Subject: Driverless pallet truck for our hire fleet

Hello,

We hire out warehouse equipment to mail-order and event firms. They want a small driverless pallet truck that picks up one light pallet, carries it through the hall and sets it down. We would take 200 a year. Price matters, but this is a middle-range product: a truck that comes back bent costs us more than a slightly dearer one.

The pallets are paper, 448 mm deep, 970 mm wide and 118 mm high. The truck enters along the 448 mm side. Three runners, each 110 mm wide, leave two openings 314 mm wide and 92 mm high. A loaded pallet weighs up to 100 kg, centred, and must travel at least 40 mm clear of the floor. Hirers will try more. At 200 kg the truck must refuse the load and not bend.

It has to turn round, loaded, in a 2 m aisle, and reach 0.8 m/s on long runs. We need 4 hours' work from a charge. The halls are dry, with smooth concrete and no sills or ramps, but the floor can dip 5 mm under any one wheel.

For our vans it may be at most 1,050 mm long, 750 mm wide and 650 mm high, and weigh no more than 90 kg.

Untrained people walk around it, so it must meet ISO 3691-4. If an empty fork comes down on a foot, it must not be driven into it, and a bystander must be able to lift it off by hand.

One person should be able to change the battery with hand tools, without taking the housing off, and to push a truck with a flat battery out of the way.

Regards,
Fleet purchasing

# The design

**What 100 kg does to a 90 kg truck**

The pallet's centre lies at least 224 mm ahead of the housing. A counterbalanced truck would have its front wheels about 62 mm further back, so the load tips it with 100 kg × 286 mm. All 90 kg would have to sit 318 mm behind those wheels just to balance. In 1,050 mm, only some 540 mm is left behind them, with its middle at 270 mm. That layout tips over.

So the truck needs support under the load. Two fixed legs run along the floor, and two forks rise above them. The drive axle is at x = -145 and the castors at x = 510. The load, at x = 335, stays between them even when the castors trail 28 mm back.

**Turning, and a floor that dips**

Forks with rollers on rocker arms, as on a hand pallet truck, would save the legs. But I want two driven wheels that turn the truck by their difference in speed, and fixed rollers would scrub sideways. Castors on rocker arms would tilt their swivel axes with the stroke. A single steered wheel would also fit the aisle, but it needs a steering bearing and two unlike drives. Two driven wheels let me use one servo three times, with the lift.

About the axle's middle, the far pallet corner is 704 mm ahead and 485 mm out. That is a radius of 855 mm and a circle of 1.71 m.

Four rigid supports would leave a drive wheel hanging over a dip. Both drive units therefore lie in one folded beam that rocks on a central shaft, 1.35° each way, until it meets rubber buffers. A drive wheel can follow a 13 mm dip. A castor can follow 7.7 mm with both castors turned inward, 330 mm apart.

**The height budget under the pallet**

The opening is 92 mm high. From the floor up come a castor 68 mm high, a 6 mm bridge plate, a 5 mm rubber stop and the fork's 3 mm top. That makes 82 mm and leaves 10 mm free. The 68 mm allows only 50 mm castor wheels. They sweep a 112 mm circle as they swivel, so each leg's floor has a well 118 mm wide. The legs are 160 mm wide and the forks 180 mm.

The stroke is 60 mm: 10 mm to touch the pallet and 50 mm to raise it. The forks are channels 70 mm deep, so when raised they still overlap the legs by 2 mm and no finger gap opens. There is 7 mm of play round each leg to absorb weld distortion.

**A lift that pushes up but cannot press down**

Load and forks need 981 + 170 = 1,150 N. The 0.64 N m servo, a 3:1 reducer and a 16 × 5 ball screw give 2π × 1.92 / 0.005 × 0.85 = 2.05 kN. A plain lead screw at 30% efficiency would give about 0.7 kN, too little. The ball screw does not hold by itself, so the servo has a brake. At 50 mm/s the stroke takes 1.2 s.

The carriage only rests on the nut, on a rubber washer. If a foot is in the way, the nut runs on and the forks stay, bearing with their own 170 N. A nut bolted to the carriage would add the motor's force. The nut has its own lower limit switch and buffer, because it can arrive without the forks.

The driver allows 1.5 kN, enough for about 135 kg, and trips at 1.8 kN: (1,800 - 170) / 9.81 = 166 kg. I sized the structure for that, and the legs' roots for 200 kg, which can still be set on raised forks.

**Keeping the forks level**

The load hangs 399 mm ahead of the screw, and the rail blocks are 126 mm apart. Each of the four takes 981 × 399 / 126 / 2 = 1.55 kN, or about 1.7 kN with the forks' weight, against a rating of 11.4 kN.

The rails sit on a milled aluminium mast plate, held to the welded chassis at three points over slotted shims. The shims level the forks, so nothing is machined after welding. The lift drive stands above the screw and ends at z = 487, just under the top bridge. This stack sets the housing's height.

**Traction**

Each wheel gets 0.64 × 20 × 0.9 = 11.5 N m, or 184 N at a 62.5 mm radius. Rolling 175 kg at 2% resistance takes 34 N in all. The rest is for acceleration and for swivelling loaded castors, which I estimate at 6 N m per wheel. The reducer's flange runs in taper roller bearings rated for 2.4 kN, so the wheel bolts straight to it; I expect about 435 N on it. At 150 rpm the truck does 0.98 m/s.

**Sheet, tube and a few milled plates**

At 200 a year, press tools would not pay. Chassis, legs, forks and covers are laser-cut and folded, then welded or screwed. Legs with their webs, forks, heel plates, bulkheads and axle beam are S355; most other frame parts are S235. Posts and cross tube are sawn from one 40 × 30 × 3 tube. Faces that guide or locate are milled in 6061: mast plate, carriage plate, bearing plate and journal blocks. The covers are DC01 sheet, and the holes by which they are screwed on are 5.5 mm for M4, to take up weld scatter.

**People around it**

The truck travels housing first on long runs, behind a safety scanner that sees 148°. Braking at 1.5 m/s² from 0.98 m/s takes 0.32 m, and about 0.13 s of reaction another 0.13 m, of its 0.7 m field. Forks first it is held to 0.3 m/s, watched by two ultrasonic transducers in each fork nose. One in each skirt watches the flank in turns. There is a stop button at each end.

**Supply and leads**

A 25.6 V, 20 Ah pack holds 512 Wh, which is 4.3 hours at an assumed mean of 120 W. It feeds three servo drivers through a fuse and two contactors. The fork leads hang in loops behind the carriage to take the stroke, and the motor leads flex with the axle. All housing leads end in one socket.

**Building and servicing it**

The chassis is welded and coated, then gets its castors. The axle is lowered in complete with its journal blocks, and the wheels follow. The mast is built on the bench and screwed in, the forks are fitted and shimmed level, then come tray, electronics, battery, skirts and housing. The sensor head goes on last.

The service door opens a hole 348 × 254 mm. The battery, 260 mm wide and 120 mm high, comes out through it once its plugs are pulled and two strap screws undone.

**Against the brief**

- 100 kg on the given pallet: met by calculation. The 82 mm forks enter the 92 mm opening.
- 40 mm clear: 50 mm nominal. I estimate 5 mm of sag at the tips, which leaves about 45 mm; to be tested. With a castor in a 5 mm dip, both castors turned inward and the pallet 48 mm off centre against a fork, the pallet's edge sinks 5 × (485 + 48 + 165) / 330 = 11 mm more, a miss: would 34 mm do there?
- Refuses 200 kg: met for a load lifted off the floor, trips at 166 kg. Weight added to forks already raised is not limited. So before each run the lift sinks 5 mm and rises again, and the truck stays put if it can't.
- Does not bend: met by estimate for what the lift can raise, not shown for 200 kg set on raised forks, and to be tested. The tightest spot is the notch where a leg's inner wall meets the post. Alone, the wall would see 195 MPa there at rated load and 325 MPa at the trip with the load centred, against 355 MPa yield. 200 kg set on raised forks would bring 390 MPa, and the pallet can lie 48 mm off centre. The rocking axle takes none of that tilt, so with both castors turned inward one bears 1,962 × 480 / 655 / 2 + 1,962 × 48 / 330 = 1,004 N instead of 719 N, and the wall would see 390 × 1,004 / 719 = 545 MPa. So an 8 mm web stands inside each leg, welded to the post's other flank. Beside the post the wall is 20 mm high and the web 14 mm. By their stiffness the wall keeps 4 × 20³ / (4 × 20³ + 8 × 14³) = 59% of the load, which makes 323 MPa. That is only 9% under yield, without the truck's own weight and the leg's twist. Elsewhere the same 200 kg leaves more in hand. The mast pushes each post with 1,962 × 399 / 253 / 2 = 1.55 kN, or 113 MPa at its foot, of 235. A leg ahead of its web sees 1,004 × 540 / 6,800 = 80 MPa. The notch has to be worked out with the truck's own weight and the leg's twist, and its web thickened if that reaches yield; it also needs strain gauges on the first truck.
- 2 m aisle: met by the swept circle, 1.71 m, or 1.77 m with the pallet as far off centre as the forks allow. But the noses' 0.55 m field reaches 777 + 550 = 1,327 mm from the axle's middle, past a wall at 1,000 mm, and would stop the truck. Turns need a shorter nose field, which the model sets only for docking. Whether the protective fields then let it turn that close to walls is to be tested.
- 0.8 m/s: met housing first, 0.98 m/s; missed forks first, 0.3 m/s: can every long run go housing first?
- 4 hours: not shown. 4.3 hours calculated, for a new pack run flat; the new flank sensors may draw 8 W at most, as 512 / 128 = 4.0. The mean draw and an aged pack's capacity have to be worked out, and the pack enlarged if they fall short; to be tested.
- 5 mm dips: met, 7.7 mm at a castor and 13 mm at a drive wheel.
- Dry halls: met, but IP20 rules out hosing down.
- Size: met, 914 × 669 × 562 mm over bumper and switches.
- 90 kg: met on estimate, 75 kg, or about 80 kg added up piece by piece.
- ISO 3691-4: to be tested. The bumper strip has no overtravel and only backs up the scanner. The flank transducers miss what already stands close beside forks or load; low speed and a warning sound don't keep the load from pinning someone to a wall. Each flank needs safety sensors that see people right up to forks and load, and still let the truck turn in a 2 m aisle. The pallet hides its own sides from the housing, so they must look out under it from the legs, and the truck may turn only with its forks raised; to be tested. The model below doesn't have these sensors yet, nor the rules for turning and sinking that rest on them; all of these, and your answers on the 34 mm, the long runs and the room behind the pallet, hold up its release.
- Foot under an empty fork: met, 170 N and free to lift. A loaded fork still sinks with its load, so it may sink only while safety sensors see nobody round the pallet.
- Battery change: possible through the door with two hex keys; to be tested.
- Pushing a flat truck: a held button opens the brakes from a back-up battery; the effort is to be tested.
- 200 a year: met, with no press tools to pay off.
- Price: not costed; parts and labour have to be priced before release.

Two trade-offs remain. The fork noses, with their sensors, reach 81 mm beyond the pallet, and their 50 mm docking field reaches 123 mm, so that space must be free behind it: do your hirers have it? And changing a drive wheel means taking off that side's skirt.

design.py (build123d, millimetres) builds the pieces and their assembly, and ends with product, the parts list, where each made piece names the folder of its shop programs. Its other words: bodies: what moves as one, the first standing still; joins: how the copies of a body hold; joints: a tree, each at 0 in the pose drawn; after: joints that move first; holds_by: the pair that keeps a setting, or hand, or load; loose: taken away before the rest moves; stops: copies that meet at the end of a range; couples: gears, screws, belts and cables; rolls: how it runs on the floor; cables: drawn only; order: each copy with the way it comes from, and how far; show: about six seconds of the product at work; along: threaded on before the wire is fixed; carries: the load of its use; yearly: how many are made in a year; spec: the ratings, loads, sizes and flows of such a product; drives: what moves each axis; tools: tool points with their payload; unit: two parts of one bought reducer or screw; tolerances: datums, sizes and fits that matter, by piece. Part 1 of 4:

FILE: design.py
"""Autonomous low-lift pallet truck for 100 kg: differential drive, two fixed legs, two lifting forks.

x runs along the forks from the housing's fork-side face, y across, z up from the floor. The forks are raised.
"""

import math
from functools import cache

from build123d import *


SIDES = (-1, 1)  # right, left
UP, DOWN, AHEAD, BACK, LEFT, RIGHT = (0, 0, 1), (0, 0, -1), (1, 0, 0), (-1, 0, 0), (0, 1, 0), (0, -1, 0)
STANDING = (Align.CENTER, Align.CENTER, Align.MIN)
HANGING = (Align.CENTER, Align.CENTER, Align.MAX)
CLEARANCE = {3: 3.4, 4: 4.5, 5: 5.5, 6: 6.6, 8: 9}  # screw holes
PITCH = {3: 0.5, 4: 0.7, 5: 0.8, 6: 1, 8: 1.25}
EDGE = 0.5  # lead-in chamfer
EDGE_BREAK = 0.3  # brushed onto the cut edges of large sheets that a hand or a lead meets

# Covers. The plan is that of their inner face.
GROUND = 18
FRONT_X, FRONT_HALF = -267, 200
CORNER_X, HALF = -213, 329
STEP_X, STEP_END_X, NARROW_HALF = -67, -53, 301
REAR_X = -1.5
PLAN = [(REAR_X, NARROW_HALF), (STEP_END_X, NARROW_HALF), (STEP_X, HALF), (CORNER_X, HALF), (FRONT_X, FRONT_HALF)]
COVER_PLAY = 2  # the chassis and its skirts stand in from the housing, which is lowered over them
SKIRT_X, SKIRT_HALF, SKIRT_NARROW = FRONT_X + COVER_PLAY, HALF - COVER_PLAY, NARROW_HALF - COVER_PLAY
SKIRT_PLAN = [(REAR_X, SKIRT_NARROW), (STEP_END_X, SKIRT_NARROW), (STEP_X, SKIRT_HALF), (CORNER_X + COVER_PLAY / 2, SKIRT_HALF), (SKIRT_X, FRONT_HALF)]
WALL_T, SKIRT_T, COVER_BEND = 1.2, 1.5, 3
BELT_Z = 138  # where the white housing meets the black base
UPRIGHT_X, UPRIGHT_Z = -110, 315  # the black upright at the fork side
RETURN_HALF = 280  # where the rear panel meets wall and skirts
MOUTH_HALF, MOUTH_Z, REAR_LIP = 292, 203, 8  # the opening for the forks ends a finger's room over their heels
ROOF_Z, ROOF_FLAT_HALF, SHOULDER = 497, 180, 6
TOP_X0, TOP_X1, TOP_HALF, TOP_T = -262, -3, 178, 3
TAPE_T, TAPE_W = 1, 7
VENT_X, VENT_Y, VENT_SLOT, VENT_WEB = -171, 226, 4, 5
VENT_RINGS = [(32, 8), (21.5, 8), (11, 4)]  # radius, slots
STUD_PITCH = 61.5  # 70 mm fan
LOUVRE_X, LOUVRE_Z, LOUVRE_PITCH, LOUVRE_W, LOUVRE_H = -136, 154, 9.3, 3, 19
CONTROL_X, START_Z, ROCKER_Z, BUTTON_HOLE = -131, 326, 291, 22.3
ROCKER_CUT = (11, 28)
RECESS_CONTROL_X, RELEASE_Z, CHARGE_Z, CHARGE_D = -27, 440, 390, 20  # brake release and charging socket in the left side's step
FRONT_STOP, REAR_STOP = (28, 420), (-190, 400)  # stop buttons: along the left cut corner and z; y and z on the fork side
DOOR_HALF, DOOR_Z0, DOOR_Z1, DOOR_LAP = 174, 186, 440, 19  # service opening in the front
DOOR_SCREWS = [(183, z) for z in (208, 313, 418)]  # y, z
SIDE_SCREWS, HOUSING_SCREW = [(-100, 47), (-100, 123)], (-94, 323)  # x, z
COVER_HOLE = 5.5  # M4, with room for the welded frame's scatter
FRONT_SCREWS = [(20, 70), (55, 128), (186, 105)]  # y, z
HOOD_SCREW, REAR_SCREW = (170, 152), (88, 473)  # the housing's, in front and on the fork side: y, z
SCAN_HALF, SCAN_Z, SCAN_SLOT, SCAN_R = 175, 105, 24, 6  # the slot leaves the safety scanner 148 degrees
BUMPER_Z, BUMPER_H, BUMPER_T, BUMPER_LEAD_Y = 32, 26, 7, 150

# Sensor head
BRIDGE_Z, BRIDGE_T = 494, 4
HEAD_PLAN = [(-13, 92), (-78, 80), (-96, 36)]
HEAD_Z, HEAD_R = 557, 6
HEAD_SCREW, HEAD_SINK = (-46, 68), 19
HEAD_POCKET, HEAD_POCKET_R = (-62, 34, 104, 46), 9  # x, length, width, depth
CAMERA_X, CAMERA_Z, CAMERA_SIZE, CAMERA_SCREW_Y, CAMERA_LEAD_Y, CAMERA_LEAD_D = -26, 522, (25, 90, 25), 22.5, -36, 14
GROMMET_HOLE = 12
RECESS_X, RECESS_HALF, RECESS_R, CAMERA_SINK = -39.5, 46.5, 6.5, 20
GUARD_X0, GUARD_X1, GUARD_W, GUARD_T, GUARD_Z, GUARD_EDGE = -224, -27, 66, 10, 552, 2.5
GUARD_SCREW, GUARD_SINK, GUARD_THREAD, GUARD_PLAY = (-87, 0), 6.5, 11, 0.15
SCANNER_X, SCANNER_D, SCANNER_PITCH = -142, 76, 44

# Forks and legs
BASE_T, FRAME_T, FRAME_BEND, PLATE_T, LUG_T = 6, 3, 3, 6, 8
FORK_Y, FORK_W, FORK_H, FORK_Z, FORK_TIP_X, FORK_TIP_R = 193, 180, 70, 142, 640, 38
STROKE = 60
FORK_UNDER, FORK_LOW, FORK_END_X = FORK_Z - FRAME_T, FORK_Z - FORK_H, 584
NOSE_X = FORK_TIP_X - 8  # the nose lies back between its two tip plates, which shield the sensors
# A fork never leaves its leg: fully raised, its walls and sole still reach 2 below the leg's top, so that no gap opens or closes.
LEG_PLAY = 7  # all round the leg, for 3 of weld pull on the chassis and 3 on the fork
LEG_W, LEG_T, LEG_Z, LEG_END_X = FORK_W - 2 * (FRAME_T + LEG_PLAY), 4, 74, FORK_END_X - LEG_PLAY - FRAME_T
LEG_FLOOR = GROUND + LEG_T
LEG_WINDOWS_X, LEG_WINDOW = (160, 340), (150, 90, 20)  # length, width, radius
LEAD_D, LEAD_PITCH, CLIP_X = 3, 4, (20, 240, 455, 562)  # the nose sensors' leads, clipped under the fork's top
TIP_SONAR_Y, TIP_SENSOR_Z = 30, 112
FLANK_X, FLANK_Z = -37, 60  # a transducer in each skirt, between housing and load
SONAR_W, SONAR_H, SONAR_L, SONAR_TURN = 13, 27, 19, 15  # ultrasonic transducers; the bezel turns the beam by 15 degrees
CASTOR_X, CASTOR_D, CASTOR_W, CASTOR_TRAIL, CASTOR_PITCH, CASTOR_ROOM = 510, 50, 16, 28, 60, 118  # twin wheels
CASTOR_BRIDGE_L, LOWER_BUFFER_Y = 80, 30
CASTOR_Z = LEG_Z - PLATE_T
PAD_T = FORK_UNDER - STROKE - LEG_Z

# Chassis. Posts and cross tube are of one section.
DECK = GROUND + BASE_T
POST_X, POST_D, POST_W, POST_WALL, POST_R = -50, 40, 30, 3, 6
POST_TOP, TUBE_Z = BRIDGE_Z - BRIDGE_T, DECK + POST_W
POST_INNER, TUBE_HALF = FORK_Y - LEG_W / 2 + LEG_T, FORK_Y + LEG_W / 2 - LEG_T
POST_Y, POST_OUTER = POST_INNER + POST_W / 2, POST_INNER + POST_W
BULKHEAD_X, LEG_ROOT_X = POST_X - POST_D / 2, POST_X + POST_D / 2  # the bulkheads' fork-side face, and the end of the legs' floors
LEG_WEB_X, LEG_WEB_Z = (10, 70), (LEG_FLOOR + 8, LEG_Z - 6)  # it slopes off between these; its weld stays below the lower limit switch
BASE_HALF, BASE_FRONT_X, BASE_R = 110, -238, 12  # the base plate is necked under the axle
EAR_X, EAR_Z, GUSSET_Y, BULKHEAD_Z = -108, 335, 180, 470
BULKHEAD_WINDOW = (222, 125, 130, 110)  # y, z, width, height
LOOP_Y, LOOP_Z = 297, 126  # the clip in which the carriage's leads reach the bulkhead
FRONT_PLATE_HALF, SHELF_Z, SHELF_X = 196, 178, -242  # the front plate's flange carries tray and scanner
SAFETY_X, SAFETY_SIZE, SAFETY_BASE, SAFETY_PITCH = -219, (80, 80, 95), 52, 56
LUG_W, LUG_L, LUG_END = 36, 56, 13

# Traction. Servo and reducer flanges are frame 60: pilot 50, four M5 on a circle of 70, shaft 14.
AXLE_X, WHEEL_D, WHEEL_W, RIM_D, RIM_BORE, WEB_T = -145, 125, 40, 105, 91, 12
AXLE_Z = WHEEL_D / 2
FLANGE, PILOT_D, PILOT_H, FLANGE_CIRCLE, DRIVE_SHAFT_D, DRIVE_SHAFT_L = 60, 50, 3, 70, 14, 35
KEY_W, KEY_L, KEYWAY = 5, 25, 9.3  # DIN 6885
MOTOR_L, MOTOR_FLANGE_T, MOTOR_SOCKETS, SOCKET_X = 122, 7, (-25, -100), 42
TRACTION_RATIO, TRACTION_REDUCER_L, LIFT_RATIO, LIFT_REDUCER_L = 20, 70, 3, 68
OUTPUT_D, OUTPUT_CIRCLE, OUTPUT_Z, OUTPUT_THREAD, HUB_RECESS = 40, 31.5, 17, 8, 3  # ISO 9409-1-31.5-4-M5
WHEEL_START = OUTPUT_Z - HUB_RECESS

# Pendulum axle. It rocks about x, so that the truck stands on three points and both wheels keep their load.
BEAM_HALF, BEAM_W, BEAM_TOP, END_W, END_Z0, END_Z1 = 244, 66, 76, 78, 26, 98
BEAM_FLOOR = AXLE_Z - FLANGE / 2 - 1
PIVOT_Z, SHAFT_D, JOURNAL_D, JOURNAL_L = 52, 20, 15.96, 14
JOURNAL_X = BEAM_W / 2 + FRAME_T + 1
BUSH_D, BLOCK_W, BLOCK_T, BLOCK_H, BLOCK_PITCH, BLOCK_R, END_PLAY = 18, 48, 16, 44, 32, 2, 0.3
DOWEL_D, DOWEL_L, DOWEL_DEPTH, DOWEL_HOLE = 8, 16, 10, 8.05
AXLE_PAD_Y, AXLE_PAD_D, AXLE_PAD_T = 98, 20, 2
AXLE_SWING = math.degrees((BEAM_FLOOR - FRAME_T - DECK - AXLE_PAD_T) / (AXLE_PAD_Y + 0.42 * AXLE_PAD_D))

# Mast and lift
MAST_T, MAST_RISE, MAST_HALF, MAST_Z0, MAST_Z1, TIE_Z, MAST_R = 19, 3, 109, TUBE_Z + 2, 334, 80, 6
MAST_SCREWS = [(-99, 320), (99, 320), (0, TIE_Z - LUG_END)]  # y, z: three points, which cannot twist it
SHIM_W, SHIM_T = 24, 1  # 0 to 2 on each lug; a step of 0.05 on an upper one moves the fork tips 0.2 sideways, the lower one levels them
MAST_X = BULKHEAD_X + SHIM_T
MAST_HOLE = 10  # M8, with room for the lugs' scatter
SLOT_HALF, NOTCH_HALF = 29, 52  # the window for nut and shoe, and for the drive
RAIL_Y, RAIL_L, RAIL_Z, RAIL_PITCH, RAIL_H, RAIL_W, RUNNER_PITCH = 72, 260, 200, 60, 28, 15, 26  # profile rail 15
RUNNER_Z, RUNNER_THREAD, RAIL_THREAD = (162, 288), 5, 12
RAIL_X = MAST_X + MAST_T
SCREW_X, SCREW_D, LEAD, SCREW_END_Z, JOURNAL = -64, 16, 5, TIE_Z + 3, 12
NUT_Z, NUT_D, NUT_L, NUT_FLANGE_T, NUT_CIRCLE, NUT_ANGLES = 159, 28, 40, 10, 38, (45, 90, 135, 225, 270, 315)
SHOE_L, SHOE_W, SHOE_T, CUSHION_RING = 44, 2 * SLOT_HALF - 1, 12, (27.5, 44, 3)
SHOE_BORE, SHOE_ROOM = NUT_D + 0.2, SHOE_L / 2 + 2
NUT_BUFFER = (17, 26, NUT_Z - STROKE - NUT_FLANGE_T - TIE_Z)  # bore, diameter, height: a ring round the screw's end, inside the screw heads
FLAG_T, FLAG_X, FLAG_Y, FLAG_DROP = 1.5, (-19, -7), 30, 26  # from the nut's axis and its flange's top: the tab that its limit switch sees
SEAT_Z = 204
ARM_Z, ARM_TOP = NUT_Z + SHOE_T + CUSHION_RING[2], SEAT_Z - PAD_T  # the nut bracket's arm
NUT_BLOCK_H, NUT_BLOCK_W, NUT_BLOCK_BACK, NUT_BLOCK_BORE, NUT_BLOCK_PITCH, NUT_BLOCK_THREAD = 42, 52, 23, 31, (34, 22), 13
BUFFER_Y = 22
THRUST_BEARING = (12, 28, 8)  # 7001
HOLDER_W, HOLDER_HALF, HOLDER_T, HOLDER_LIP, HOLDER_BORE, HOLDER_SINK = 80, 44, 23, 3, 23.5, 11
WING_HALF, WING_SCREW_Y, WING_SINK, WING_THREAD = 70, 60, 7, 15
THRUST_Z, LANTERN_Z = SEAT_Z + HOLDER_LIP, SEAT_Z + HOLDER_T
LANTERN_D, LANTERN_L, LANTERN_FLOOR, LANTERN_SPIGOT, TIE_HOLE = 80, 70, 8, 3.9, 6
WINDOW_W, WINDOW_H, WINDOW_R, WINDOW_Z = 34, 42, 7, 32
COUPLING_Z, COUPLING_L = LANTERN_Z + 12, 40
CLAMP_D, CLAMP_L, CLAMP_Y, CLAMP_SEAT, INPUT_CLAMP_Z = 32, 13, 11, 4, 11.5  # clamping hubs of coupling and reducers

# Carriage
CARRIAGE_X, CARRIAGE_T, CARRIAGE_R = RAIL_X + RAIL_H, 18, 6.5
FACE_X = CARRIAGE_X + CARRIAGE_T
HEEL_X = FACE_X + LUG_T
CARRIAGE_HALF, CARRIAGE_SHOULDER_Z, CARRIAGE_TOP_HALF, CARRIAGE_Z = 294, MOUTH_Z + STROKE + 3, 92, 308
TOE_HALF, TOE_Z = 60, 50 + STROKE  # room for toes between the lowered forks
RUNNER_SINK, NUT_BLOCK_SINK, SENSOR_HOLE = 6.5, 9, 12.5
HEEL_HALF, HEEL_Z, HEEL_ROW_Z, HEEL_TAB, HEEL_NOTCH = 97, 172, 158, (117, 110), (11, 146)  # tab and notch: y, z
HEEL_SCREWS = [(y, HEEL_ROW_Z) for y in (-80, -28, 28, 80)] + [(-107, 94)]  # from the left fork's middle
HEEL_DOWELS = [(y, HEEL_ROW_Z) for y in (-54, 54)]
PALLET_SENSOR, PALLET_BUFFER, PALLET_BUFFER_D, PALLET_BUFFER_L = (-FORK_Y, 157), (38, 155), 30, 30  # places: y, z
PALLET_X, PALLET_STOP_THREAD = 111, 22  # the load stops here, a hand's room short of the stop button on the fork side
PALLET_STOP_L = PALLET_X - PALLET_BUFFER_L - FACE_X
LIMIT_SCREWS_X, LIMIT_GAP, LIMIT_LEAD = (-6, 6), 2, 2  # a switch trips LIMIT_LEAD before the end
LIMIT_Z, LIMIT_REACH = (FORK_UNDER - STROKE + LIMIT_LEAD, CARRIAGE_SHOULDER_Z - LIMIT_LEAD), CARRIAGE_X - POST_X - LIMIT_GAP
NUT_LIMIT, NUT_LIMIT_THREAD = (FLAG_Y + LIMIT_GAP + LIMIT_REACH, NUT_Z - STROKE - FLAG_DROP + LIMIT_LEAD), 10  # y, z on the mast's back

# Supply and controls
STANDOFF_L, PANEL_T, PANEL_HALF, PANEL_Z0, PANEL_Z1 = 30, 3, 286, 207, 470
PANEL_X = BULKHEAD_X - FRAME_T - STANDOFF_L - PANEL_T  # the face that carries the gear
PANEL_POSTS = [(s * y, z) for s in SIDES for y, z in ((272, 219), (272, 335), (163, 318), (163, 446))]
PANEL_ARCH, PANEL_NOTCH = (152, 304), (24, 366)  # half width, height
TRAY_T, TRAY_X0, TRAY_RIMS, TRAY_HALF = 3, SKIRT_X + 3, (15, 24), 176
TRAY_WING = (-178, 248)  # x, y
TRAY_Z = SHELF_Z + TRAY_T
TRAY_SCREW, TRAY_POST = (-251, 175), (165, 194)  # x, y on the shelf; y, z on the bulkhead
BATTERY_SIZE, BATTERY_X = (150, 260, 120), (TRAY_X0 + PANEL_X) / 2
BATTERY_PLUGS = {"plus": (-52, -95), "minus": (-52, 95), "charge": (-52, -55), "data": (-52, -15)}
STRAP_W, STRAP_T, STRAP_FOOT, STRAP_SCREW_Y, STRAP_PLAY = 30, 2, 22, 145, 1
CUSHION_L, CUSHION_T, CUSHION_GAP = 240, 6, 4  # free and squeezed
STRAP_H = BATTERY_SIZE[2] + CUSHION_GAP
GEAR_X, GEAR_Y, GEAR_PITCH = -211, (-224, -180, 180, 224), 50  # fuse, contactors and distribution block
DRIVER_AT, DRIVER_PITCH = [(-212, 272), (212, 272), (243, 405)], 110
RESISTOR_AT, RESISTOR_PITCH = [(-269, 277), (269, 277)], 62
COMPUTER_AT, COMPUTER_PITCH = (-92, 386), (100, 112)
DIN_AT, DIN_L, DIN_PITCH = (115, 385), 172, 150
CONVERTER_W, RELAY_W, BACKUP_W = 40, 67.5, 54
CONVERTER_Y, RELAY_Y, BACKUP_Y = 52, 107, 169
SONAR_UNIT_AT = (222, 316)  # y, z on the bulkheads' fork side
HOOD_SOCKET_AT, HOOD_SOCKET_PITCH = (-105, 478), 116  # y, z inside the front wall
BOARD_AT, BOARD_SIZE, BOARD_T, BOARD_PITCH, BOARD_LIFT = (-228, 405), (90, 120), 1.6, (80, 110), 7
BOARD_PLUGS = {name: (u, 40 - 16 * k) for u, names in (
    (-38, ("supply", "computer", "drivers", "safety", "speaker", "fan")),
    (38, ("start", "upper limit", "lower limit", "pallet", "left tip", "right tip"))) for k, name in enumerate(names)}
CLINCH_HOLE, BOARD_POST_D = 5.4, 4.2
PANEL_NUTS = (
    [(y, z + s * DRIVER_PITCH / 2) for y, z in DRIVER_AT for s in SIDES]
    + [(y, z + s * RESISTOR_PITCH / 2) for y, z in RESISTOR_AT for s in SIDES]
    + [(COMPUTER_AT[0] + a * COMPUTER_PITCH[0] / 2, COMPUTER_AT[1] + b * COMPUTER_PITCH[1] / 2) for a in SIDES for b in SIDES]
    + [(DIN_AT[0] + s * DIN_PITCH / 2, DIN_AT[1]) for s in SIDES])
BOARD_POSTS = [(BOARD_AT[0] + a * BOARD_PITCH[0] / 2, BOARD_AT[1] + b * BOARD_PITCH[1] / 2) for a in SIDES for b in SIDES]

# The load
PALLET_SIZE, PALLET_DECK, PALLET_FOOT, PALLET_SKIN = (448, 970, 118), 26, 110, 3
PALLET_AT = (PALLET_X + PALLET_SIZE[0] / 2, -20)
PALLET_TABS, PALLET_TAB_L = [(-75, 56), (20, 70), (160, 36)], 26  # x, width
CARTON_AT, CARTON_SIZE, CARTON_T, CARTON_FLAP, CARTON_LEAN = (360, -36), (262, 400, 250), 4, 130, 26


def at(point, axis=UP, x_dir=None):
    """A place whose z runs along axis."""
    return Location(Plane(point, x_dir=x_dir, z_dir=axis))


def polar(radius, angle):
    return radius * math.cos(math.radians(angle)), radius * math.sin(math.radians(angle))


def grid(a, b):
    """The four corners of a rectangle about the origin."""
    return [(i * a / 2, j * b / 2) for i in SIDES for j in SIDES]


def both_halves(half):
    """An outline that is symmetric about y = 0, from its half at +y."""
    return [(x, -y) for x, y in half] + half[::-1]


def both_sides(half):
    """An outline in y and z that is symmetric about y = 0."""
    return half + [(-y, z) for y, z in half[::-1]]


FLANGE_HOLES = [polar(FLANGE_CIRCLE / 2, 45 + 90 * k) for k in range(4)]
NUT_HOLES = [polar(NUT_CIRCLE / 2, a) for a in NUT_ANGLES]
OUTPUT_HOLES = [polar(OUTPUT_CIRCLE / 2, 45 + 90 * k) for k in range(4)]
RAIL_HOLES = [RAIL_PITCH * k for k in range(-2, 3)]


def folded(corners, t, r):
    """The section of a folded sheet: one face runs through corners, the other lies t to its left; r is the inside radius."""
    face = [Vector(*c) for c in corners]
    left = [(b - a).normalized().rotate(Axis.Z, 90) for a, b in zip(face, face[1:])]
    back = [p + (m + n) * (t / (1 + m.dot(n))) for p, m, n in zip(face, left[:1] + left, left + left[-1:])]
    with BuildSketch() as section:
        Polygon(*face, *back[::-1], align=None)
        for p, q, m, n in zip(face[1:], back[1:], left, left[1:]):
            inner, outer = (q, p) if m.cross(n).Z > 0 else (p, q)
            fillet(section.vertices().sort_by_distance(inner)[0], r)
            fillet(section.vertices().sort_by_distance(outer)[0], r + t)
    return section.sketch


def cut_edges(sheet, t):
    """Where both faces of a sheet t thick meet its rim and cut-outs; round holes are left out."""
    normals = {}
    for face in sheet.faces():
        for edge in face.edges():
            across = edge.geom_type == GeomType.LINE and math.isclose(edge.length, t, rel_tol=0.02)
            if not (across or edge.is_closed):
                normals.setdefault(edge, []).append(face.normal_at(edge @ 0.5))
    return ShapeList(edge for edge, (a, b) in normals.items() if a.get_angle(b) > 45)


def outline(corners, r=0, inside=0):
    """A polygon with rounded corners, whichever way round it is listed; its hollow corners may have a radius of their own."""
    if sum(a[0] * b[1] - b[0] * a[1] for a, b in zip(corners, corners[1:] + corners[:1])) < 0:
        corners = corners[::-1]
    points = [Vector(*c) for c in corners]
    hollow = [b for a, b, c in zip(points[-1:] + points, points, points[1:] + points[:1]) if inside and (b - a).cross(c - b).Z < 0]
    with BuildSketch() as shape:
        Polygon(*corners, align=None)
        for radius, group in ((inside, hollow), (r, [p for p in points if p not in hollow])):
            if radius and group:
                fillet([shape.vertices().sort_by_distance(p)[0] for p in group], radius)
    return shape.sketch


def span(x0, x1, y0, y1, r=0):
    """A rectangle by its edges."""
    return outline([(x0, y0), (x1, y0), (x1, y1), (x0, y1)], r)


def turned(profile):
    """A body about z from its half section, as (diameter, z)."""
    with BuildPart() as body:
        with BuildSketch(Plane.XZ):
            add(outline([(d / 2, z) for d, z in profile]))
        revolve(axis=Axis.Z)
    return body.part


def blind_hole(d, depth):
    """A drilled hole below z = 0 with its point."""
    return turned([(0, 0), (d, 0), (d, -depth), (0, -depth - 0.18 * d)])


def tapped_hole(m, depth):
    """A blind thread below z = 0, and the tap drill's hole beyond it."""
    core, end = round(m - PITCH[m] + 0.01, 1), depth + 3 * PITCH[m]
    return turned([(0, 0), (m, 0), (m, -depth), (core, -depth), (core, -end), (0, -end - 0.18 * core)])


# ---------------------------------------------------------------- covers

def plan(grow):
    """The housing's plan, grown from the covers' inner face."""
    with BuildSketch() as shape:
        add(outline(both_halves(PLAN)))
        offset(amount=grow, kind=Kind.INTERSECTION)
        fillet(shape.vertices(), COVER_BEND + max(grow, 0))
    return shape.sketch


def roof_line():
    """The roof's underside in y and z, a little past both walls."""
    z, reach = ROOF_Z - WALL_T, HALF + 10
    low = z - (reach - ROOF_FLAT_HALF) * math.tan(math.radians(SHOULDER))
    return [(-reach, low), (-ROOF_FLAT_HALF, z), (ROOF_FLAT_HALF, z), (reach, low)]


def under_roof(floor):
    line = roof_line()
    return outline([(line[0][0], floor), *line, (line[-1][0], floor)])


def vent_plane(side):
    """The roof's underside at the middle of a vent, looking down."""
    across, down = polar(1, SHOULDER)
    z = ROOF_Z - WALL_T - (VENT_Y - ROOF_FLAT_HALF) * down / across
    return Plane((VENT_X, side * VENT_Y, z), x_dir=AHEAD, z_dir=(0, -side * down, -across))


def facet(a, b, along, z):
    """A plane on a slanted cover at the left, so far along from corner a toward b; it looks outward, with its y up."""
    way = (Vector(*b) - Vector(*a)).normalized()
    return Plane(Vector(*a, z) + way * along, x_dir=way, z_dir=way.cross(Vector(UP)))


STOP_FACET = facet(*PLAN[3:], *FRONT_STOP)


def vent_slots():
    """Three rings of curved slots round a hole."""
    with BuildSketch() as vent:
        Circle(VENT_SLOT / 2 + 0.5)
        for radius, slots in VENT_RINGS:
            gap = math.degrees((VENT_WEB + VENT_SLOT) / radius)
            for k in range(slots):
                middle = Edge.make_circle(radius, start_angle=360 / slots * k + gap / 2, end_angle=360 / slots * (k + 1) - gap / 2)
                SlotArc(middle, VENT_SLOT)
    return vent.sketch


def make_housing_wall(brushed=True):
    with BuildPart() as wall:
        with BuildSketch(Plane.XY.offset(BELT_Z)):
            add(folded(both_halves([(REAR_X, RETURN_HALF), *PLAN]), WALL_T, COVER_BEND))
        extrude(amount=ROOF_Z - BELT_Z)
        with BuildSketch(Plane.YZ):
            add(under_roof(0))
        extrude(amount=2 * FRONT_X, both=True, mode=Mode.INTERSECT)
        with BuildSketch(Plane.XZ):  # both sides: the black upright, air slots, fixing screw
            add(span(UPRIGHT_X, 20, 0, UPRIGHT_Z))
            with Locations((LOUVRE_X, LOUVRE_Z)), GridLocations(LOUVRE_PITCH, 0, 4, 1):
                SlotOverall(LOUVRE_H, LOUVRE_W, rotation=90)
            with Locations(HOUSING_SCREW):
                Circle(COVER_HOLE / 2)
        extrude(amount=2 * HALF, both=True, mode=Mode.SUBTRACT)
        with BuildSketch(Plane.XZ):  # right side: start button and main switch
            with Locations((CONTROL_X, START_Z)):
                Circle(BUTTON_HOLE / 2)
            with Locations((CONTROL_X, ROCKER_Z)):
                Rectangle(*ROCKER_CUT)
        extrude(amount=2 * HALF, mode=Mode.SUBTRACT)
        with BuildSketch(Plane.XZ):  # left side: brake release and charging socket
            with Locations((RECESS_CONTROL_X, RELEASE_Z)):
                Circle(BUTTON_HOLE / 2)
            with Locations((RECESS_CONTROL_X, CHARGE_Z)):
                Circle(CHARGE_D / 2 + 0.15)
        extrude(amount=-2 * HALF, mode=Mode.SUBTRACT)
        with BuildSketch(STOP_FACET):  # front stop button
            Circle(BUTTON_HOLE / 2)
        extrude(amount=2 * WALL_T, both=True, mode=Mode.SUBTRACT)
        with BuildSketch(Plane.YZ.offset(FRONT_X)):  # service opening and screws
            add(span(-DOOR_HALF, DOOR_HALF, DOOR_Z0, DOOR_Z1, 12))
            with Locations(*both_sides(DOOR_SCREWS)):
                Circle(CLEARANCE[4] / 2)
            with Locations(*both_sides([HOOD_SCREW])):
                Circle(COVER_HOLE / 2)
        extrude(amount=-WALL_T, mode=Mode.SUBTRACT)
        if brushed:  # the top edge is welded to the roof
            chamfer(cut_edges(wall.part, WALL_T).filter_by_position(Axis.Z, GROUND, DOOR_Z1 + DOOR_LAP), EDGE_BREAK)
    return wall.part


def make_roof(brushed=True):
    with BuildPart() as roof:
        with BuildSketch(Plane.YZ):
            add(folded(roof_line(), WALL_T, COVER_BEND))
        extrude(amount=2 * FRONT_X, both=True)
        with BuildSketch():
            add(plan(WALL_T))
            add(span(TOP_X0 + 2 * TAPE_W, TOP_X1 - TAPE_W - 1.5, 2 * TAPE_W - TOP_HALF, TOP_HALF - 2 * TAPE_W, 5), mode=Mode.SUBTRACT)
        extrude(amount=2 * ROOF_Z, mode=Mode.INTERSECT)
        with BuildSketch(*[vent_plane(s) for s in SIDES]):
            add(vent_slots())
        extrude(amount=2 * WALL_T, both=True, mode=Mode.SUBTRACT)
        if brushed:
            chamfer(cut_edges(roof.part, WALL_T), EDGE_BREAK)
    return roof.part


def make_rear_panel(brushed=True):
    with BuildPart() as panel:
        with BuildSketch(Plane.XZ):
            add(folded([(REAR_X, ROOF_Z), (REAR_X, MOUTH_Z), (REAR_X + REAR_LIP, MOUTH_Z)], WALL_T, WALL_T))
        extrude(amount=RETURN_HALF, both=True)
        with BuildSketch(Plane.YZ):
            add(under_roof(0))
            with Locations(*both_sides([REAR_SCREW])):
                Circle(COVER_HOLE / 2, mode=Mode.SUBTRACT)
            with Locations(REAR_STOP):
                Circle(BUTTON_HOLE / 2, mode=Mode.SUBTRACT)
        extrude(amount=2 * REAR_LIP, both=True, mode=Mode.INTERSECT)
        if brushed:
            chamfer(cut_edges(panel.part, WALL_T), EDGE_BREAK)
    return panel.part


def make_service_door(brushed=True):
    with BuildPart() as door:
        with BuildSketch(Plane.YZ.offset(FRONT_X - WALL_T)):
            add(span(-DOOR_HALF - DOOR_LAP, DOOR_HALF + DOOR_LAP, DOOR_Z0 - DOOR_LAP, DOOR_Z1 + DOOR_LAP, 10))
            with Locations(*both_sides(DOOR_SCREWS)):
                Circle(COVER_HOLE / 2, mode=Mode.SUBTRACT)
        extrude(amount=-WALL_T)
        if brushed:
            chamfer(cut_edges(door.part, WALL_T), EDGE_BREAK)
    return door.part


def scan_slot():
    return span(-SCAN_HALF, SCAN_HALF, SCAN_Z - SCAN_SLOT / 2, SCAN_Z + SCAN_SLOT / 2, SCAN_R)


def make_left_skirt(brushed=True):
    with BuildPart() as skirt:
        with BuildSketch(Plane.XY.offset(GROUND)):
            add(folded([(SKIRT_X, 0.25), *SKIRT_PLAN[::-1], (REAR_X, RETURN_HALF + 1)], SKIRT_T, COVER_BEND))
        extrude(amount=UPRIGHT_Z - GROUND)
        with BuildSketch(Plane.XZ):
            add(span(2 * FRONT_X, UPRIGHT_X, BELT_Z, ROOF_Z))
            with Locations(*SIDE_SCREWS):
                Circle(COVER_HOLE / 2)
            with Locations((FLANK_X, FLANK_Z)):  # the transducer that watches the flank
                Rectangle(SONAR_W + 0.4, SONAR_H + 0.4)
        extrude(amount=-2 * HALF, mode=Mode.SUBTRACT)
        with BuildSketch(Plane.YZ.offset(SKIRT_X)):  # scanner slot, screws and the bumper's lead
            add(scan_slot())
            with Locations(*FRONT_SCREWS):
                Circle(COVER_HOLE / 2)
            with Locations((BUMPER_LEAD_Y, BUMPER_Z)):
                Circle(4)
        extrude(amount=-SKIRT_T, mode=Mode.SUBTRACT)
        with BuildSketch(Plane.YZ.offset(REAR_X)):  # beside the fork's heel
            add(span(0, MOUTH_HALF, 0, MOUTH_Z, 4))
        extrude(amount=SKIRT_T, mode=Mode.SUBTRACT)
        if brushed:
            chamfer(cut_edges(skirt.part, SKIRT_T), EDGE_BREAK)
    return skirt.part


def make_right_skirt(brushed=True):
    with BuildPart() as skirt:
        mirror(make_left_skirt(brushed), about=Plane.XZ)
    return skirt.part


def head_plan(grow=0):
    with BuildSketch() as shape:
        add(outline(both_halves(HEAD_PLAN), HEAD_R))
        if grow:
            offset(amount=grow)
    return shape.sketch


def make_top_panel():
    with BuildPart() as panel:
        with BuildSketch():
            add(span(TOP_X0, TOP_X1, -TOP_HALF, TOP_HALF, 2))
            add(head_plan(1), mode=Mode.SUBTRACT)
            with Locations((SCANNER_X, 0)):
                Circle(SCANNER_D / 2 + 1.5, mode=Mode.SUBTRACT)
        extrude(amount=TOP_T)
    return panel.part


def make_top_tape():  # double-sided foam tape
    with BuildPart() as tape:
        with BuildSketch():
            add(span(TOP_X0 + 0.5, TOP_X1 - 0.5, 0.5 - TOP_HALF, TOP_HALF - 0.5, 2))
            add(span(TOP_X0 + TAPE_W, TOP_X1 - TAPE_W, TAPE_W - TOP_HALF, TOP_HALF - TAPE_W, 2), mode=Mode.SUBTRACT)
        extrude(amount=TAPE_T)
    return tape.part


def make_sensor_bracket():
    x, length, width, depth = HEAD_POCKET
    with BuildPart() as bracket:
        with BuildSketch(Plane.XY.offset(BRIDGE_Z)):
            add(head_plan())
        extrude(amount=HEAD_Z - BRIDGE_Z)
        with BuildSketch(Plane.XY.offset(BRIDGE_Z)):  # lightening pocket
            with Locations((x, 0)):
                RectangleRounded(length, width, HEAD_POCKET_R)
        extrude(amount=depth, mode=Mode.SUBTRACT)
        with BuildSketch(Plane.XY.offset(CAMERA_Z)):  # camera recess
            add(span(RECESS_X, 20, -RECESS_HALF, RECESS_HALF, RECESS_R))
        extrude(amount=HEAD_Z - CAMERA_Z, mode=Mode.SUBTRACT)
        with Locations((0, 0, GUARD_Z)):  # seat of the guard, which keeps it from turning
            Box(4 * GUARD_W, GUARD_W + 2 * GUARD_PLAY, GUARD_T, align=STANDING, mode=Mode.SUBTRACT)
        with Locations(*[(x, y, HEAD_Z) for x, y in both_halves([HEAD_SCREW])]):
            CounterBoreHole(CLEARANCE[6] / 2, 7, HEAD_SINK)
        with Locations((*GUARD_SCREW, GUARD_Z)):
            add(tapped_hole(6, GUARD_THREAD), mode=Mode.SUBTRACT)
        with Locations(*[at((CAMERA_X, s * CAMERA_SCREW_Y, BRIDGE_Z), DOWN) for s in SIDES]):
            CounterBoreHole(CLEARANCE[3] / 2, 4, CAMERA_SINK)
        with Locations((CAMERA_X, CAMERA_LEAD_Y, CAMERA_Z)):
            Hole(CAMERA_LEAD_D / 2)
    return bracket.part


def make_scanner_guard():
    with BuildPart() as guard:
        with BuildSketch():
            add(span(GUARD_X0, GUARD_X1, -GUARD_W / 2, GUARD_W / 2, 8))
        extrude(amount=GUARD_T)
        chamfer(guard.edges().group_by(Axis.Z)[-1], GUARD_EDGE)
        with Locations((*GUARD_SCREW, GUARD_T)):
            CounterBoreHole(CLEARANCE[6] / 2, 6, GUARD_SINK)
    return guard.part


def make_bumper_edge():
    """Self-adhesive switching edge, sold to length; it follows the front and one cut corner."""
    corner, bend = [Vector(*point) for point in SKIRT_PLAN[3:]]
    with BuildPart() as edge:
        with BuildLine():
            FilletPolyline((SKIRT_X, 1), bend, corner - (corner - bend).normalized() * 3, radius=COVER_BEND)
        with BuildSketch(Plane.XZ.offset(-1)) as section:
            add(span(SKIRT_X - SKIRT_T - BUMPER_T, SKIRT_X - SKIRT_T, -BUMPER_H / 2, BUMPER_H / 2))
            fillet(section.vertices().group_by(Axis.X)[0], BUMPER_T - 1)
        sweep()
    return edge.part


# ---------------------------------------------------------------- forks and legs

def make_fork(brushed=True):
    with BuildPart() as fork:
        with BuildSketch(Plane.YZ.offset(HEEL_X)):
            add(folded(both_sides([(FORK_W / 2, FORK_LOW), (FORK_W / 2, FORK_Z)]), FRAME_T, FRAME_BEND))
        extrude(amount=FORK_END_X - HEEL_X)
        if brushed:  # both ends are welded
            chamfer(cut_edges(fork.part, FRAME_T).group_by(Axis.Z)[0], EDGE_BREAK)
    return fork.part


def make_fork_nose():
    """A strip that closes the channel's end. Its sensors ride with the fork, and fill its only holes."""
    with BuildPart() as nose:
        with BuildSketch(Plane.XY.offset(FORK_LOW + FRAME_T)):
            add(folded(both_halves([(FORK_END_X, FORK_W / 2), (NOSE_X, FORK_W / 2)]), FRAME_T, FORK_TIP_R - FRAME_T))
        extrude(amount=FORK_H - 2 * FRAME_T)
        with BuildSketch(Plane.YZ.offset(NOSE_X)):  # M12 sensor and two ultrasonic transducers
            with Locations((0, TIP_SENSOR_Z)):
                Circle(SENSOR_HOLE / 2)
            with Locations(*both_sides([(TIP_SONAR_Y, TIP_SENSOR_Z)])):
                Rectangle(SONAR_W + 0.4, SONAR_H + 0.4)
        extrude(amount=-FRAME_T, mode=Mode.SUBTRACT)
    return nose.part


def make_fork_tip():
    """One lies on the nose; a second is its sole, and keeps fingers out from below."""
    with BuildPart() as tip:
        with BuildSketch() as shape:
            add(span(FORK_END_X, FORK_TIP_X, -FORK_W / 2, FORK_W / 2))
            fillet(shape.vertices().group_by(Axis.X)[-1], FORK_TIP_R)
        extrude(amount=FRAME_T)
    return tip.part


def make_left_leg(brushed=True):
    with BuildPart() as leg:
        with BuildSketch(Plane.YZ.offset(BULKHEAD_X)):
            add(folded(both_sides([(-LEG_W / 2, LEG_Z), (-LEG_W / 2, GROUND)]), LEG_T, LEG_T))
        extrude(amount=LEG_END_X - BULKHEAD_X)
        with BuildSketch(Plane.XY.offset(GROUND)):  # castor well and drain windows
            with Locations((CASTOR_X + CASTOR_ROOM / 2, 0)):
                SlotOverall(2 * CASTOR_ROOM, CASTOR_ROOM)
            with Locations(*[(x, 0) for x in LEG_WINDOWS_X]):
                RectangleRounded(*LEG_WINDOW)
        extrude(amount=LEG_T, mode=Mode.SUBTRACT)
        with BuildSketch(Plane.YZ.offset(LEG_ROOT_X)):  # the outer wall runs on over the cross tube's end, the inner one along the post
            add(outline([(-LEG_W, 0), (LEG_W, 0), (LEG_W, LEG_FLOOR + LEG_T), (0, LEG_FLOOR + LEG_T), (0, TUBE_Z), (-LEG_W, TUBE_Z)]))
        extrude(amount=-POST_D, mode=Mode.SUBTRACT)
        if brushed:  # both ends are welded
            chamfer(cut_edges(leg.part, LEG_T).filter_by_position(Axis.X, LEG_ROOT_X + LEG_T, LEG_END_X - LEG_T), EDGE_BREAK)
    return leg.part


def make_right_leg(brushed=True):
    with BuildPart() as leg:
        mirror(make_left_leg(brushed), about=Plane.XZ)
    return leg.part


def make_leg_nose():  # it closes the leg's end, behind the fork's sole
    with BuildPart() as nose:
        with BuildSketch(Plane.YZ.offset(LEG_END_X)) as shape:
            add(span(-LEG_W / 2, LEG_W / 2, GROUND, LEG_Z))
            fillet(shape.vertices().group_by(Axis.Y)[0], 2 * LEG_T)
        extrude(amount=FRAME_T)
    return nose.part


# ---------------------------------------------------------------- navigation scanner and the load

def make_navigation_scanner():
    with BuildPart() as scanner:
        add(turned([(0, 0), (SCANNER_D, 0), (SCANNER_D, 11), (SCANNER_D - 3, 13), (40, 13), (40, 43),
                    (SCANNER_D - 8, 43), (SCANNER_D - 8, 46), (SCANNER_D - 14, 49), (0, 49)]))
        with GridLocations(SCANNER_PITCH, SCANNER_PITCH, 2, 2):
            Cylinder(1.5, 6, align=STANDING, mode=Mode.SUBTRACT)
        Box(10, 8, 8, align=HANGING)  # socket
    return scanner.part


def make_scanner_window():
    return turned([(SCANNER_D - 8, 13), (SCANNER_D - 4, 13), (SCANNER_D - 9, 43), (SCANNER_D - 13, 43)])


def make_pallet():
    """Paper: a hollow deck on three box runners."""
    length, width, height = PALLET_SIZE
    drop, runners = height - PALLET_DECK, [(0, k * (width - PALLET_FOOT - 12) / 2) for k in (-1, 0, 1)]
    with BuildPart() as pallet:
        Box(length, width, PALLET_DECK, align=STANDING)
        chamfer(pallet.edges().group_by(Axis.Z)[-1], 3)
        with Locations(*runners):
            Box(length - 14, PALLET_FOOT, drop, align=HANGING)
        with Locations((0, 0, PALLET_SKIN)):
            Box(length - 12, width - 12, PALLET_DECK - 2 * PALLET_SKIN, align=STANDING, mode=Mode.SUBTRACT)
        with Locations(*[(x, y, PALLET_SKIN) for x, y in runners]):
            Box(length - 14 - 2 * PALLET_SKIN, PALLET_FOOT - 2 * PALLET_SKIN, drop, align=HANGING, mode=Mode.SUBTRACT)
        with Locations((-4, 0, -14)):  # the window in the runners
            Box(104, width, 58, align=HANGING, mode=Mode.SUBTRACT)
        with BuildSketch(Plane.XY.offset(-drop)):
            for x, tab in PALLET_TABS:
                with Locations(Location((x, runners[0][1] - (PALLET_FOOT + PALLET_TAB_L) / 2), 180)):
                    Trapezoid(tab, PALLET_TAB_L, 70)
        extrude(amount=PALLET_SKIN)
    return pallet.part


def make_carton():
    length, width, height = CARTON_SIZE
    with BuildPart() as carton:
        Box(length, width, height, align=STANDING)
        with Locations((0, 0, CARTON_T)):
            Box(length - 2 * CARTON_T, width - 2 * CARTON_T, height, align=STANDING, mode=Mode.SUBTRACT)
        with Locations((CARTON_T / 2 - length / 2, 0, height)):
            Box(CARTON_T, width, CARTON_FLAP, align=STANDING)
        with Locations(Location((length / 2 - CARTON_T / 2, 0, height - CARTON_T / 2), (0, CARTON_LEAN, 0))):
            Box(CARTON_T, width, CARTON_FLAP, align=STANDING)
        with Locations((0, (CARTON_FLAP - width) / 2, height)):
            Box(length, CARTON_FLAP, CARTON_T, align=HANGING)
    return carton.part


# ---------------------------------------------------------------- welded chassis

BLOCK_OFFSET = JOURNAL_X + END_PLAY + 1 + BLOCK_T / 2  # from the axle to the middle of a journal block
BLOCK_DOWELS = [(AXLE_X + a * BLOCK_OFFSET, 0) for a in SIDES]
BLOCK_SCREWS = [(x, s * BLOCK_PITCH / 2) for x, _ in BLOCK_DOWELS for s in SIDES]
SAFETY_SCREWS = [(SAFETY_X + x, y) for x, y in grid(SAFETY_PITCH, SAFETY_PITCH)]
SONAR_UNIT_SCREWS = [(SONAR_UNIT_AT[0], SONAR_UNIT_AT[1] + a * DRIVER_PITCH / 2) for a in SIDES]


def make_base_plate(brushed=True):
    """It runs under the cross tube to the legs' floors, and leaves the wheels free to come off."""
    with BuildPart() as plate:
        with BuildSketch(Plane.XY.offset(GROUND)):
            add(outline(both_halves([(LEG_ROOT_X, TUBE_HALF + LEG_T), (BULKHEAD_X - FRAME_T, TUBE_HALF + LEG_T), (BULKHEAD_X - FRAME_T, BASE_HALF),
                                     (BASE_FRONT_X, BASE_HALF), (BASE_FRONT_X, FRONT_PLATE_HALF), (SKIRT_X + 0.5, FRONT_PLATE_HALF)]), 2, BASE_R))
            with Locations(*BLOCK_SCREWS):
                Circle(6 / 2, mode=Mode.SUBTRACT)
            with Locations(*BLOCK_DOWELS):
                Circle(DOWEL_HOLE / 2, mode=Mode.SUBTRACT)
        extrude(amount=BASE_T)
        if brushed:  # its holes too, which lie open below
            chamfer(plate.edges().filter_by(Plane.XY), EDGE_BREAK)
    return plate.part


def tube_section():
    with BuildSketch() as section:
        RectangleRounded(POST_D, POST_W, POST_R)
        RectangleRounded(POST_D - 2 * POST_WALL, POST_W - 2 * POST_WALL, POST_R - POST_WALL, mode=Mode.SUBTRACT)
    return section.sketch


def make_cross_tube():
    """It takes the load's moment from the posts into both walls of the legs."""
    with BuildPart() as tube:
        with BuildSketch():
            add(tube_section())
        extrude(amount=TUBE_HALF, both=True)
    return tube.part


def make_post():
    """One flank is tapped for the limit switches."""
    with BuildPart() as post:
        with BuildSketch(Plane.XY.offset(TUBE_Z)):
            add(tube_section())
        extrude(amount=POST_TOP - TUBE_Z)
        with Locations(*[at((x, 0, z), RIGHT) for x in LIMIT_SCREWS_X for z in LIMIT_Z]):
            Cylinder(3 / 2, POST_W, align=STANDING, mode=Mode.SUBTRACT)
    return post.part


def make_mast_lug():
    """Its thread lies on z, and the mast bears on z = 0."""
    with BuildPart() as lug:
        with BuildSketch() as shape:
            add(span(-LUG_END, LUG_L - LUG_END, -LUG_W / 2, LUG_W / 2))
            fillet(shape.vertices().group_by(Axis.X)[0], 8)
            Circle(8 / 2, mode=Mode.SUBTRACT)
        extrude(amount=-LUG_T)
    return lug.part


def make_left_bulkhead(brushed=True):
    y, z, width, height = BULKHEAD_WINDOW
    lug_y, lug_z = MAST_SCREWS[1]
    with BuildPart() as bulkhead:
        with BuildSketch(Plane.XY.offset(DECK)):
            add(folded([(BULKHEAD_X, POST_Y), (BULKHEAD_X, SKIRT_HALF), (EAR_X, SKIRT_HALF)], FRAME_T, FRAME_BEND))
        extrude(amount=BULKHEAD_Z - DECK)
        with BuildSketch(Plane.YZ):
            add(outline([(0, 0), (HALF + 5, 0), (HALF + 5, EAR_Z), (NARROW_HALF, EAR_Z), (GUSSET_Y, BULKHEAD_Z), (0, BULKHEAD_Z)], 4))
        extrude(amount=2 * EAR_X, mode=Mode.INTERSECT)
        with BuildSketch(Plane.YZ):
            with Locations((y, z)):
                RectangleRounded(width, height, 15)
            with Locations((lug_y, lug_z)):  # round the mast's lug and its weld
                RectangleRounded(2 * (LUG_L - LUG_END + 5), LUG_W + 10, 4)
            with Locations(*PANEL_POSTS, TRAY_POST):
                Circle(CLEARANCE[5] / 2)
            with Locations(*SONAR_UNIT_SCREWS):
                Circle(CLEARANCE[4] / 2)
        extrude(amount=BULKHEAD_X - FRAME_T, mode=Mode.SUBTRACT)
        with BuildSketch(Plane.XZ):
            with Locations(*SIDE_SCREWS, HOUSING_SCREW):
                Circle(CLEARANCE[4] / 2)
        extrude(amount=-2 * HALF, mode=Mode.SUBTRACT)
        if brushed:
            chamfer(cut_edges(bulkhead.part, FRAME_T), EDGE_BREAK)
    return bulkhead.part


def make_right_bulkhead(brushed=True):
    with BuildPart() as bulkhead:
        mirror(make_left_bulkhead(brushed), about=Plane.XZ)
    return bulkhead.part


def make_front_plate():
    """The scanner hangs under the tongue of its flange, which is notched for the driver of the journal block's screws."""
    end, half, notch = SAFETY_X + SAFETY_PITCH / 2 + 8, SAFETY_SIZE[1] / 2, (BLOCK_DOWELS[0][0] - 6, BLOCK_PITCH / 2 + 6)
    with BuildPart() as plate:
        with BuildSketch(Plane.XZ):
            add(folded([(end, SHELF_Z), (SKIRT_X, SHELF_Z), (SKIRT_X, DECK)], FRAME_T, FRAME_BEND))
        extrude(amount=FRONT_PLATE_HALF, both=True)
        with BuildSketch():
            add(outline(both_halves([(FRONT_X - 10, FRONT_PLATE_HALF), (SHELF_X, FRONT_PLATE_HALF), (SHELF_X, half), (end, half), (end, notch[1]), notch]), 3))
            with Locations(*SAFETY_SCREWS):
                Circle(CLEARANCE[5] / 2, mode=Mode.SUBTRACT)
            with Locations(*both_halves([TRAY_SCREW])):
                Circle(CLEARANCE[4] / 2, mode=Mode.SUBTRACT)
        extrude(amount=2 * SHELF_Z, mode=Mode.INTERSECT)
        with BuildSketch(Plane.YZ.offset(SKIRT_X)):
            add(scan_slot())
            with Locations(*both_sides([*FRONT_SCREWS, HOOD_SCREW])):
                Circle(CLEARANCE[4] / 2)
            with Locations(*both_sides([(BUMPER_LEAD_Y, BUMPER_Z)])):
                Circle(4)
        extrude(amount=FRAME_T, mode=Mode.SUBTRACT)
    return plate.part

def make_top_bridge():
    half, tab, back, tongue = POST_OUTER + 4, (62, 115), HEAD_PLAN[-1][0] - 4, SCANNER_D / 2 + 2
    with BuildPart() as bridge:
        with BuildSketch(Plane.XZ):
            add(folded([(SCANNER_X - tongue, BRIDGE_Z), (REAR_X, BRIDGE_Z), (REAR_X, REAR_SCREW[1] - 14)][::-1], BRIDGE_T, BRIDGE_T))
        extrude(amount=half, both=True)
        with BuildSketch():
            add(outline(both_halves([(-14, tab[0]), (20, tab[0]), (20, tab[1]), (-14, tab[1]), (-14, half), (back + 25, half),
                                     (back, half - 25), (back, tongue), (SCANNER_X - tongue, tongue)]), 4))
            with Locations(*both_halves([HEAD_SCREW])):
                Circle(CLEARANCE[6] / 2, mode=Mode.SUBTRACT)
            with Locations(*[(SCANNER_X + x, y) for x, y in grid(SCANNER_PITCH, SCANNER_PITCH)]):
                Circle(4 / 2, mode=Mode.SUBTRACT)
            with Locations((SCANNER_X, 0)):
                Circle(10, mode=Mode.SUBTRACT)
            with Locations((CAMERA_X, CAMERA_LEAD_Y)):
                Circle(GROMMET_HOLE / 2, mode=Mode.SUBTRACT)
        extrude(amount=HEAD_Z, mode=Mode.INTERSECT)
        with Locations(*[at((REAR_X, y, z), AHEAD) for y, z in both_sides([REAR_SCREW])]):
            Hole(4 / 2, 2 * BRIDGE_T)
    return bridge.part


def make_leg_web():
    """It stands in a leg against the post's outer flank, reaches over the cross tube, and relieves the leg's inner wall."""
    (x0, x1), (low, top) = LEG_WEB_X, LEG_WEB_Z
    with BuildPart() as web:
        with BuildSketch(Plane.XZ):
            add(outline([(BULKHEAD_X, TUBE_Z), (LEG_ROOT_X, TUBE_Z), (LEG_ROOT_X, LEG_FLOOR), (x1, LEG_FLOOR), (x1, low), (x0, top), (BULKHEAD_X, top)],
                        inside=POST_R - 1))
        extrude(amount=LUG_T / 2, both=True)
    return web.part


def make_castor_bridge():
    with BuildPart() as bridge:
        with BuildSketch():
            RectangleRounded(CASTOR_BRIDGE_L, LEG_W - 2 * LEG_T, 1)
            with GridLocations(CASTOR_PITCH, CASTOR_PITCH, 2, 2):
                Circle(6 / 2, mode=Mode.SUBTRACT)
        extrude(amount=PLATE_T)
    return bridge.part


# ---------------------------------------------------------------- mast and carriage

RAIL_SCREWS = [(s * RAIL_Y, RAIL_Z + z) for s in SIDES for z in RAIL_HOLES]
WING_SCREWS = both_sides([(WING_SCREW_Y, SEAT_Z + HOLDER_T / 2)])
NUT_LIMIT_SCREWS = [(NUT_LIMIT[0] + x, NUT_LIMIT[1]) for x in LIMIT_SCREWS_X]
RUNNER_SCREWS = [(s * RAIL_Y + y, z0 + z) for s in SIDES for z0 in RUNNER_Z for y, z in grid(RUNNER_PITCH, RUNNER_PITCH)]
NUT_BLOCK_SCREWS = [(y, ARM_TOP - NUT_BLOCK_H / 2 + z) for y, z in grid(*NUT_BLOCK_PITCH)]
FORK_SCREWS, FORK_DOWELS = [[(s * (FORK_Y + y), z) for s in SIDES for y, z in holes] for holes in (HEEL_SCREWS, HEEL_DOWELS)]


def mast_outline():
    return outline(both_sides([(MAST_HALF, MAST_Z0), (MAST_HALF, MAST_Z1), (NOTCH_HALF, MAST_Z1), (NOTCH_HALF, SEAT_Z),
                               (SLOT_HALF, SEAT_Z), (SLOT_HALF, TIE_Z)]), 3, MAST_R)


def make_mast_plate():
    """The rails' seats and shoulders, and the steps on which the bearing plate stands, are milled in one set-up."""
    with BuildPart() as mast:
        with BuildSketch(Plane.YZ.offset(MAST_X)):
            add(mast_outline())
            with Locations(*MAST_SCREWS):
                Circle(MAST_HOLE / 2, mode=Mode.SUBTRACT)
        extrude(amount=MAST_T + MAST_RISE)
        with BuildSketch(Plane.YZ.offset(RAIL_X)):
            for s in SIDES:
                add(span(s * (RAIL_Y - RAIL_W / 2), s * MAST_HALF, MAST_Z0, MAST_Z1))
        extrude(amount=MAST_RISE, mode=Mode.SUBTRACT)
        with Locations(*[at((RAIL_X, y, z), AHEAD) for y, z in RAIL_SCREWS]):
            add(tapped_hole(4, RAIL_THREAD), mode=Mode.SUBTRACT)
        with Locations(*[at((MAST_X, y, z), BACK) for y, z in WING_SCREWS]):
            add(tapped_hole(6, WING_THREAD), mode=Mode.SUBTRACT)
        with Locations(*[at((MAST_X, y, z), BACK) for y, z in NUT_LIMIT_SCREWS]):
            add(tapped_hole(3, NUT_LIMIT_THREAD), mode=Mode.SUBTRACT)
    return mast.part


def make_mast_shim():
    """Slotted, so that it is changed with its screw only loosened."""
    with BuildPart() as shim:
        with BuildSketch():
            RectangleRounded(SHIM_W, SHIM_W, 2)
            SlotCenterPoint((SHIM_W / 2, 0), (0, 0), CLEARANCE[8], mode=Mode.SUBTRACT)
        extrude(amount=SHIM_T)
    return shim.part


def carriage_outline():
    inner, outer = FORK_Y - FORK_W / 2 + FRAME_T, FORK_Y + FORK_W / 2 - FRAME_T
    return outline(both_sides([(TOE_HALF, TOE_Z), (TOE_HALF, FORK_LOW), (inner, FORK_LOW), (inner, FORK_UNDER), (outer, FORK_UNDER), (outer, FORK_LOW),
                               (CARRIAGE_HALF, FORK_LOW), (CARRIAGE_HALF, CARRIAGE_SHOULDER_Z), (CARRIAGE_TOP_HALF, CARRIAGE_SHOULDER_Z),
                               (CARRIAGE_TOP_HALF, CARRIAGE_Z)]), 3, CARRIAGE_R)


def make_carriage_plate():
    """Faced on both sides, and never welded. It straddles the legs, and closes the covers' opening from within."""
    with BuildPart() as plate:
        with BuildSketch(Plane.YZ.offset(CARRIAGE_X)):
            add(carriage_outline())
            with Locations(*FORK_SCREWS):
                Circle(8 / 2, mode=Mode.SUBTRACT)
            with Locations(*both_sides([PALLET_BUFFER])):
                Circle(CLEARANCE[8] / 2, mode=Mode.SUBTRACT)
            with Locations(PALLET_SENSOR):
                Circle(SENSOR_HOLE / 2, mode=Mode.SUBTRACT)
        extrude(amount=CARRIAGE_T)
        with Locations(*[at((FACE_X, y, z), AHEAD) for y, z in RUNNER_SCREWS]):
            CounterBoreHole(CLEARANCE[4] / 2, 4, RUNNER_SINK, CARRIAGE_T)
        with Locations(*[at((FACE_X, y, z), AHEAD) for y, z in NUT_BLOCK_SCREWS]):
            CounterBoreHole(CLEARANCE[6] / 2, 5.5, NUT_BLOCK_SINK, CARRIAGE_T)
        with Locations(*[at((FACE_X, y, z), AHEAD) for y, z in FORK_DOWELS]):
            add(blind_hole(DOWEL_D, DOWEL_DEPTH + 1), mode=Mode.SUBTRACT)
    return plate.part


def make_heel_plate():
    """It is welded across a fork's end; the right fork has it turned over."""
    inner, (tab_y, tab_z), (notch_y, notch_z) = FORK_W / 2 - FRAME_T, HEEL_TAB, HEEL_NOTCH
    with BuildPart() as plate:
        with BuildSketch(Plane.YZ):
            add(outline([(inner, FORK_UNDER), (inner, FORK_LOW), (HEEL_HALF, FORK_LOW), (HEEL_HALF, HEEL_Z), (notch_y, HEEL_Z), (notch_y, notch_z),
                         (-notch_y, notch_z), (-notch_y, HEEL_Z), (-HEEL_HALF, HEEL_Z), (-HEEL_HALF, tab_z), (-tab_y, tab_z), (-tab_y, FORK_LOW),
                         (-inner, FORK_LOW), (-inner, FORK_UNDER)], FRAME_BEND))
            with Locations(*HEEL_SCREWS):
                Circle(CLEARANCE[8] / 2, mode=Mode.SUBTRACT)
            with Locations(HEEL_DOWELS[0]):  # one round hole and one slot locate the fork
                Circle(DOWEL_HOLE / 2, mode=Mode.SUBTRACT)
            with Locations(HEEL_DOWELS[1]):
                SlotOverall(DOWEL_D + 3, DOWEL_D + 0.3, mode=Mode.SUBTRACT)
        extrude(amount=LUG_T / 2, both=True)
    return plate.part


def make_pallet_stop():
    """A round bar between carriage plate and buffer, tapped at both ends."""
    with BuildPart() as stop:
        Cylinder(PALLET_BUFFER_D / 2, PALLET_STOP_L, align=STANDING)
        with Locations(at((0, 0, PALLET_STOP_L)), at((0, 0, 0), DOWN)):
            add(tapped_hole(8, PALLET_STOP_THREAD), mode=Mode.SUBTRACT)
    return stop.part


BUFFER_STUD_L = 20


def make_pallet_buffer():
    """Rubber on a steel plate with a stud; it bears on z = 0."""
    d, length = PALLET_BUFFER_D, PALLET_BUFFER_L
    return turned([(0, -BUFFER_STUD_L), (6, -BUFFER_STUD_L), (8, 1 - BUFFER_STUD_L), (8, 0), (d, 0), (d, length - 1), (d - 2, length), (0, length)])
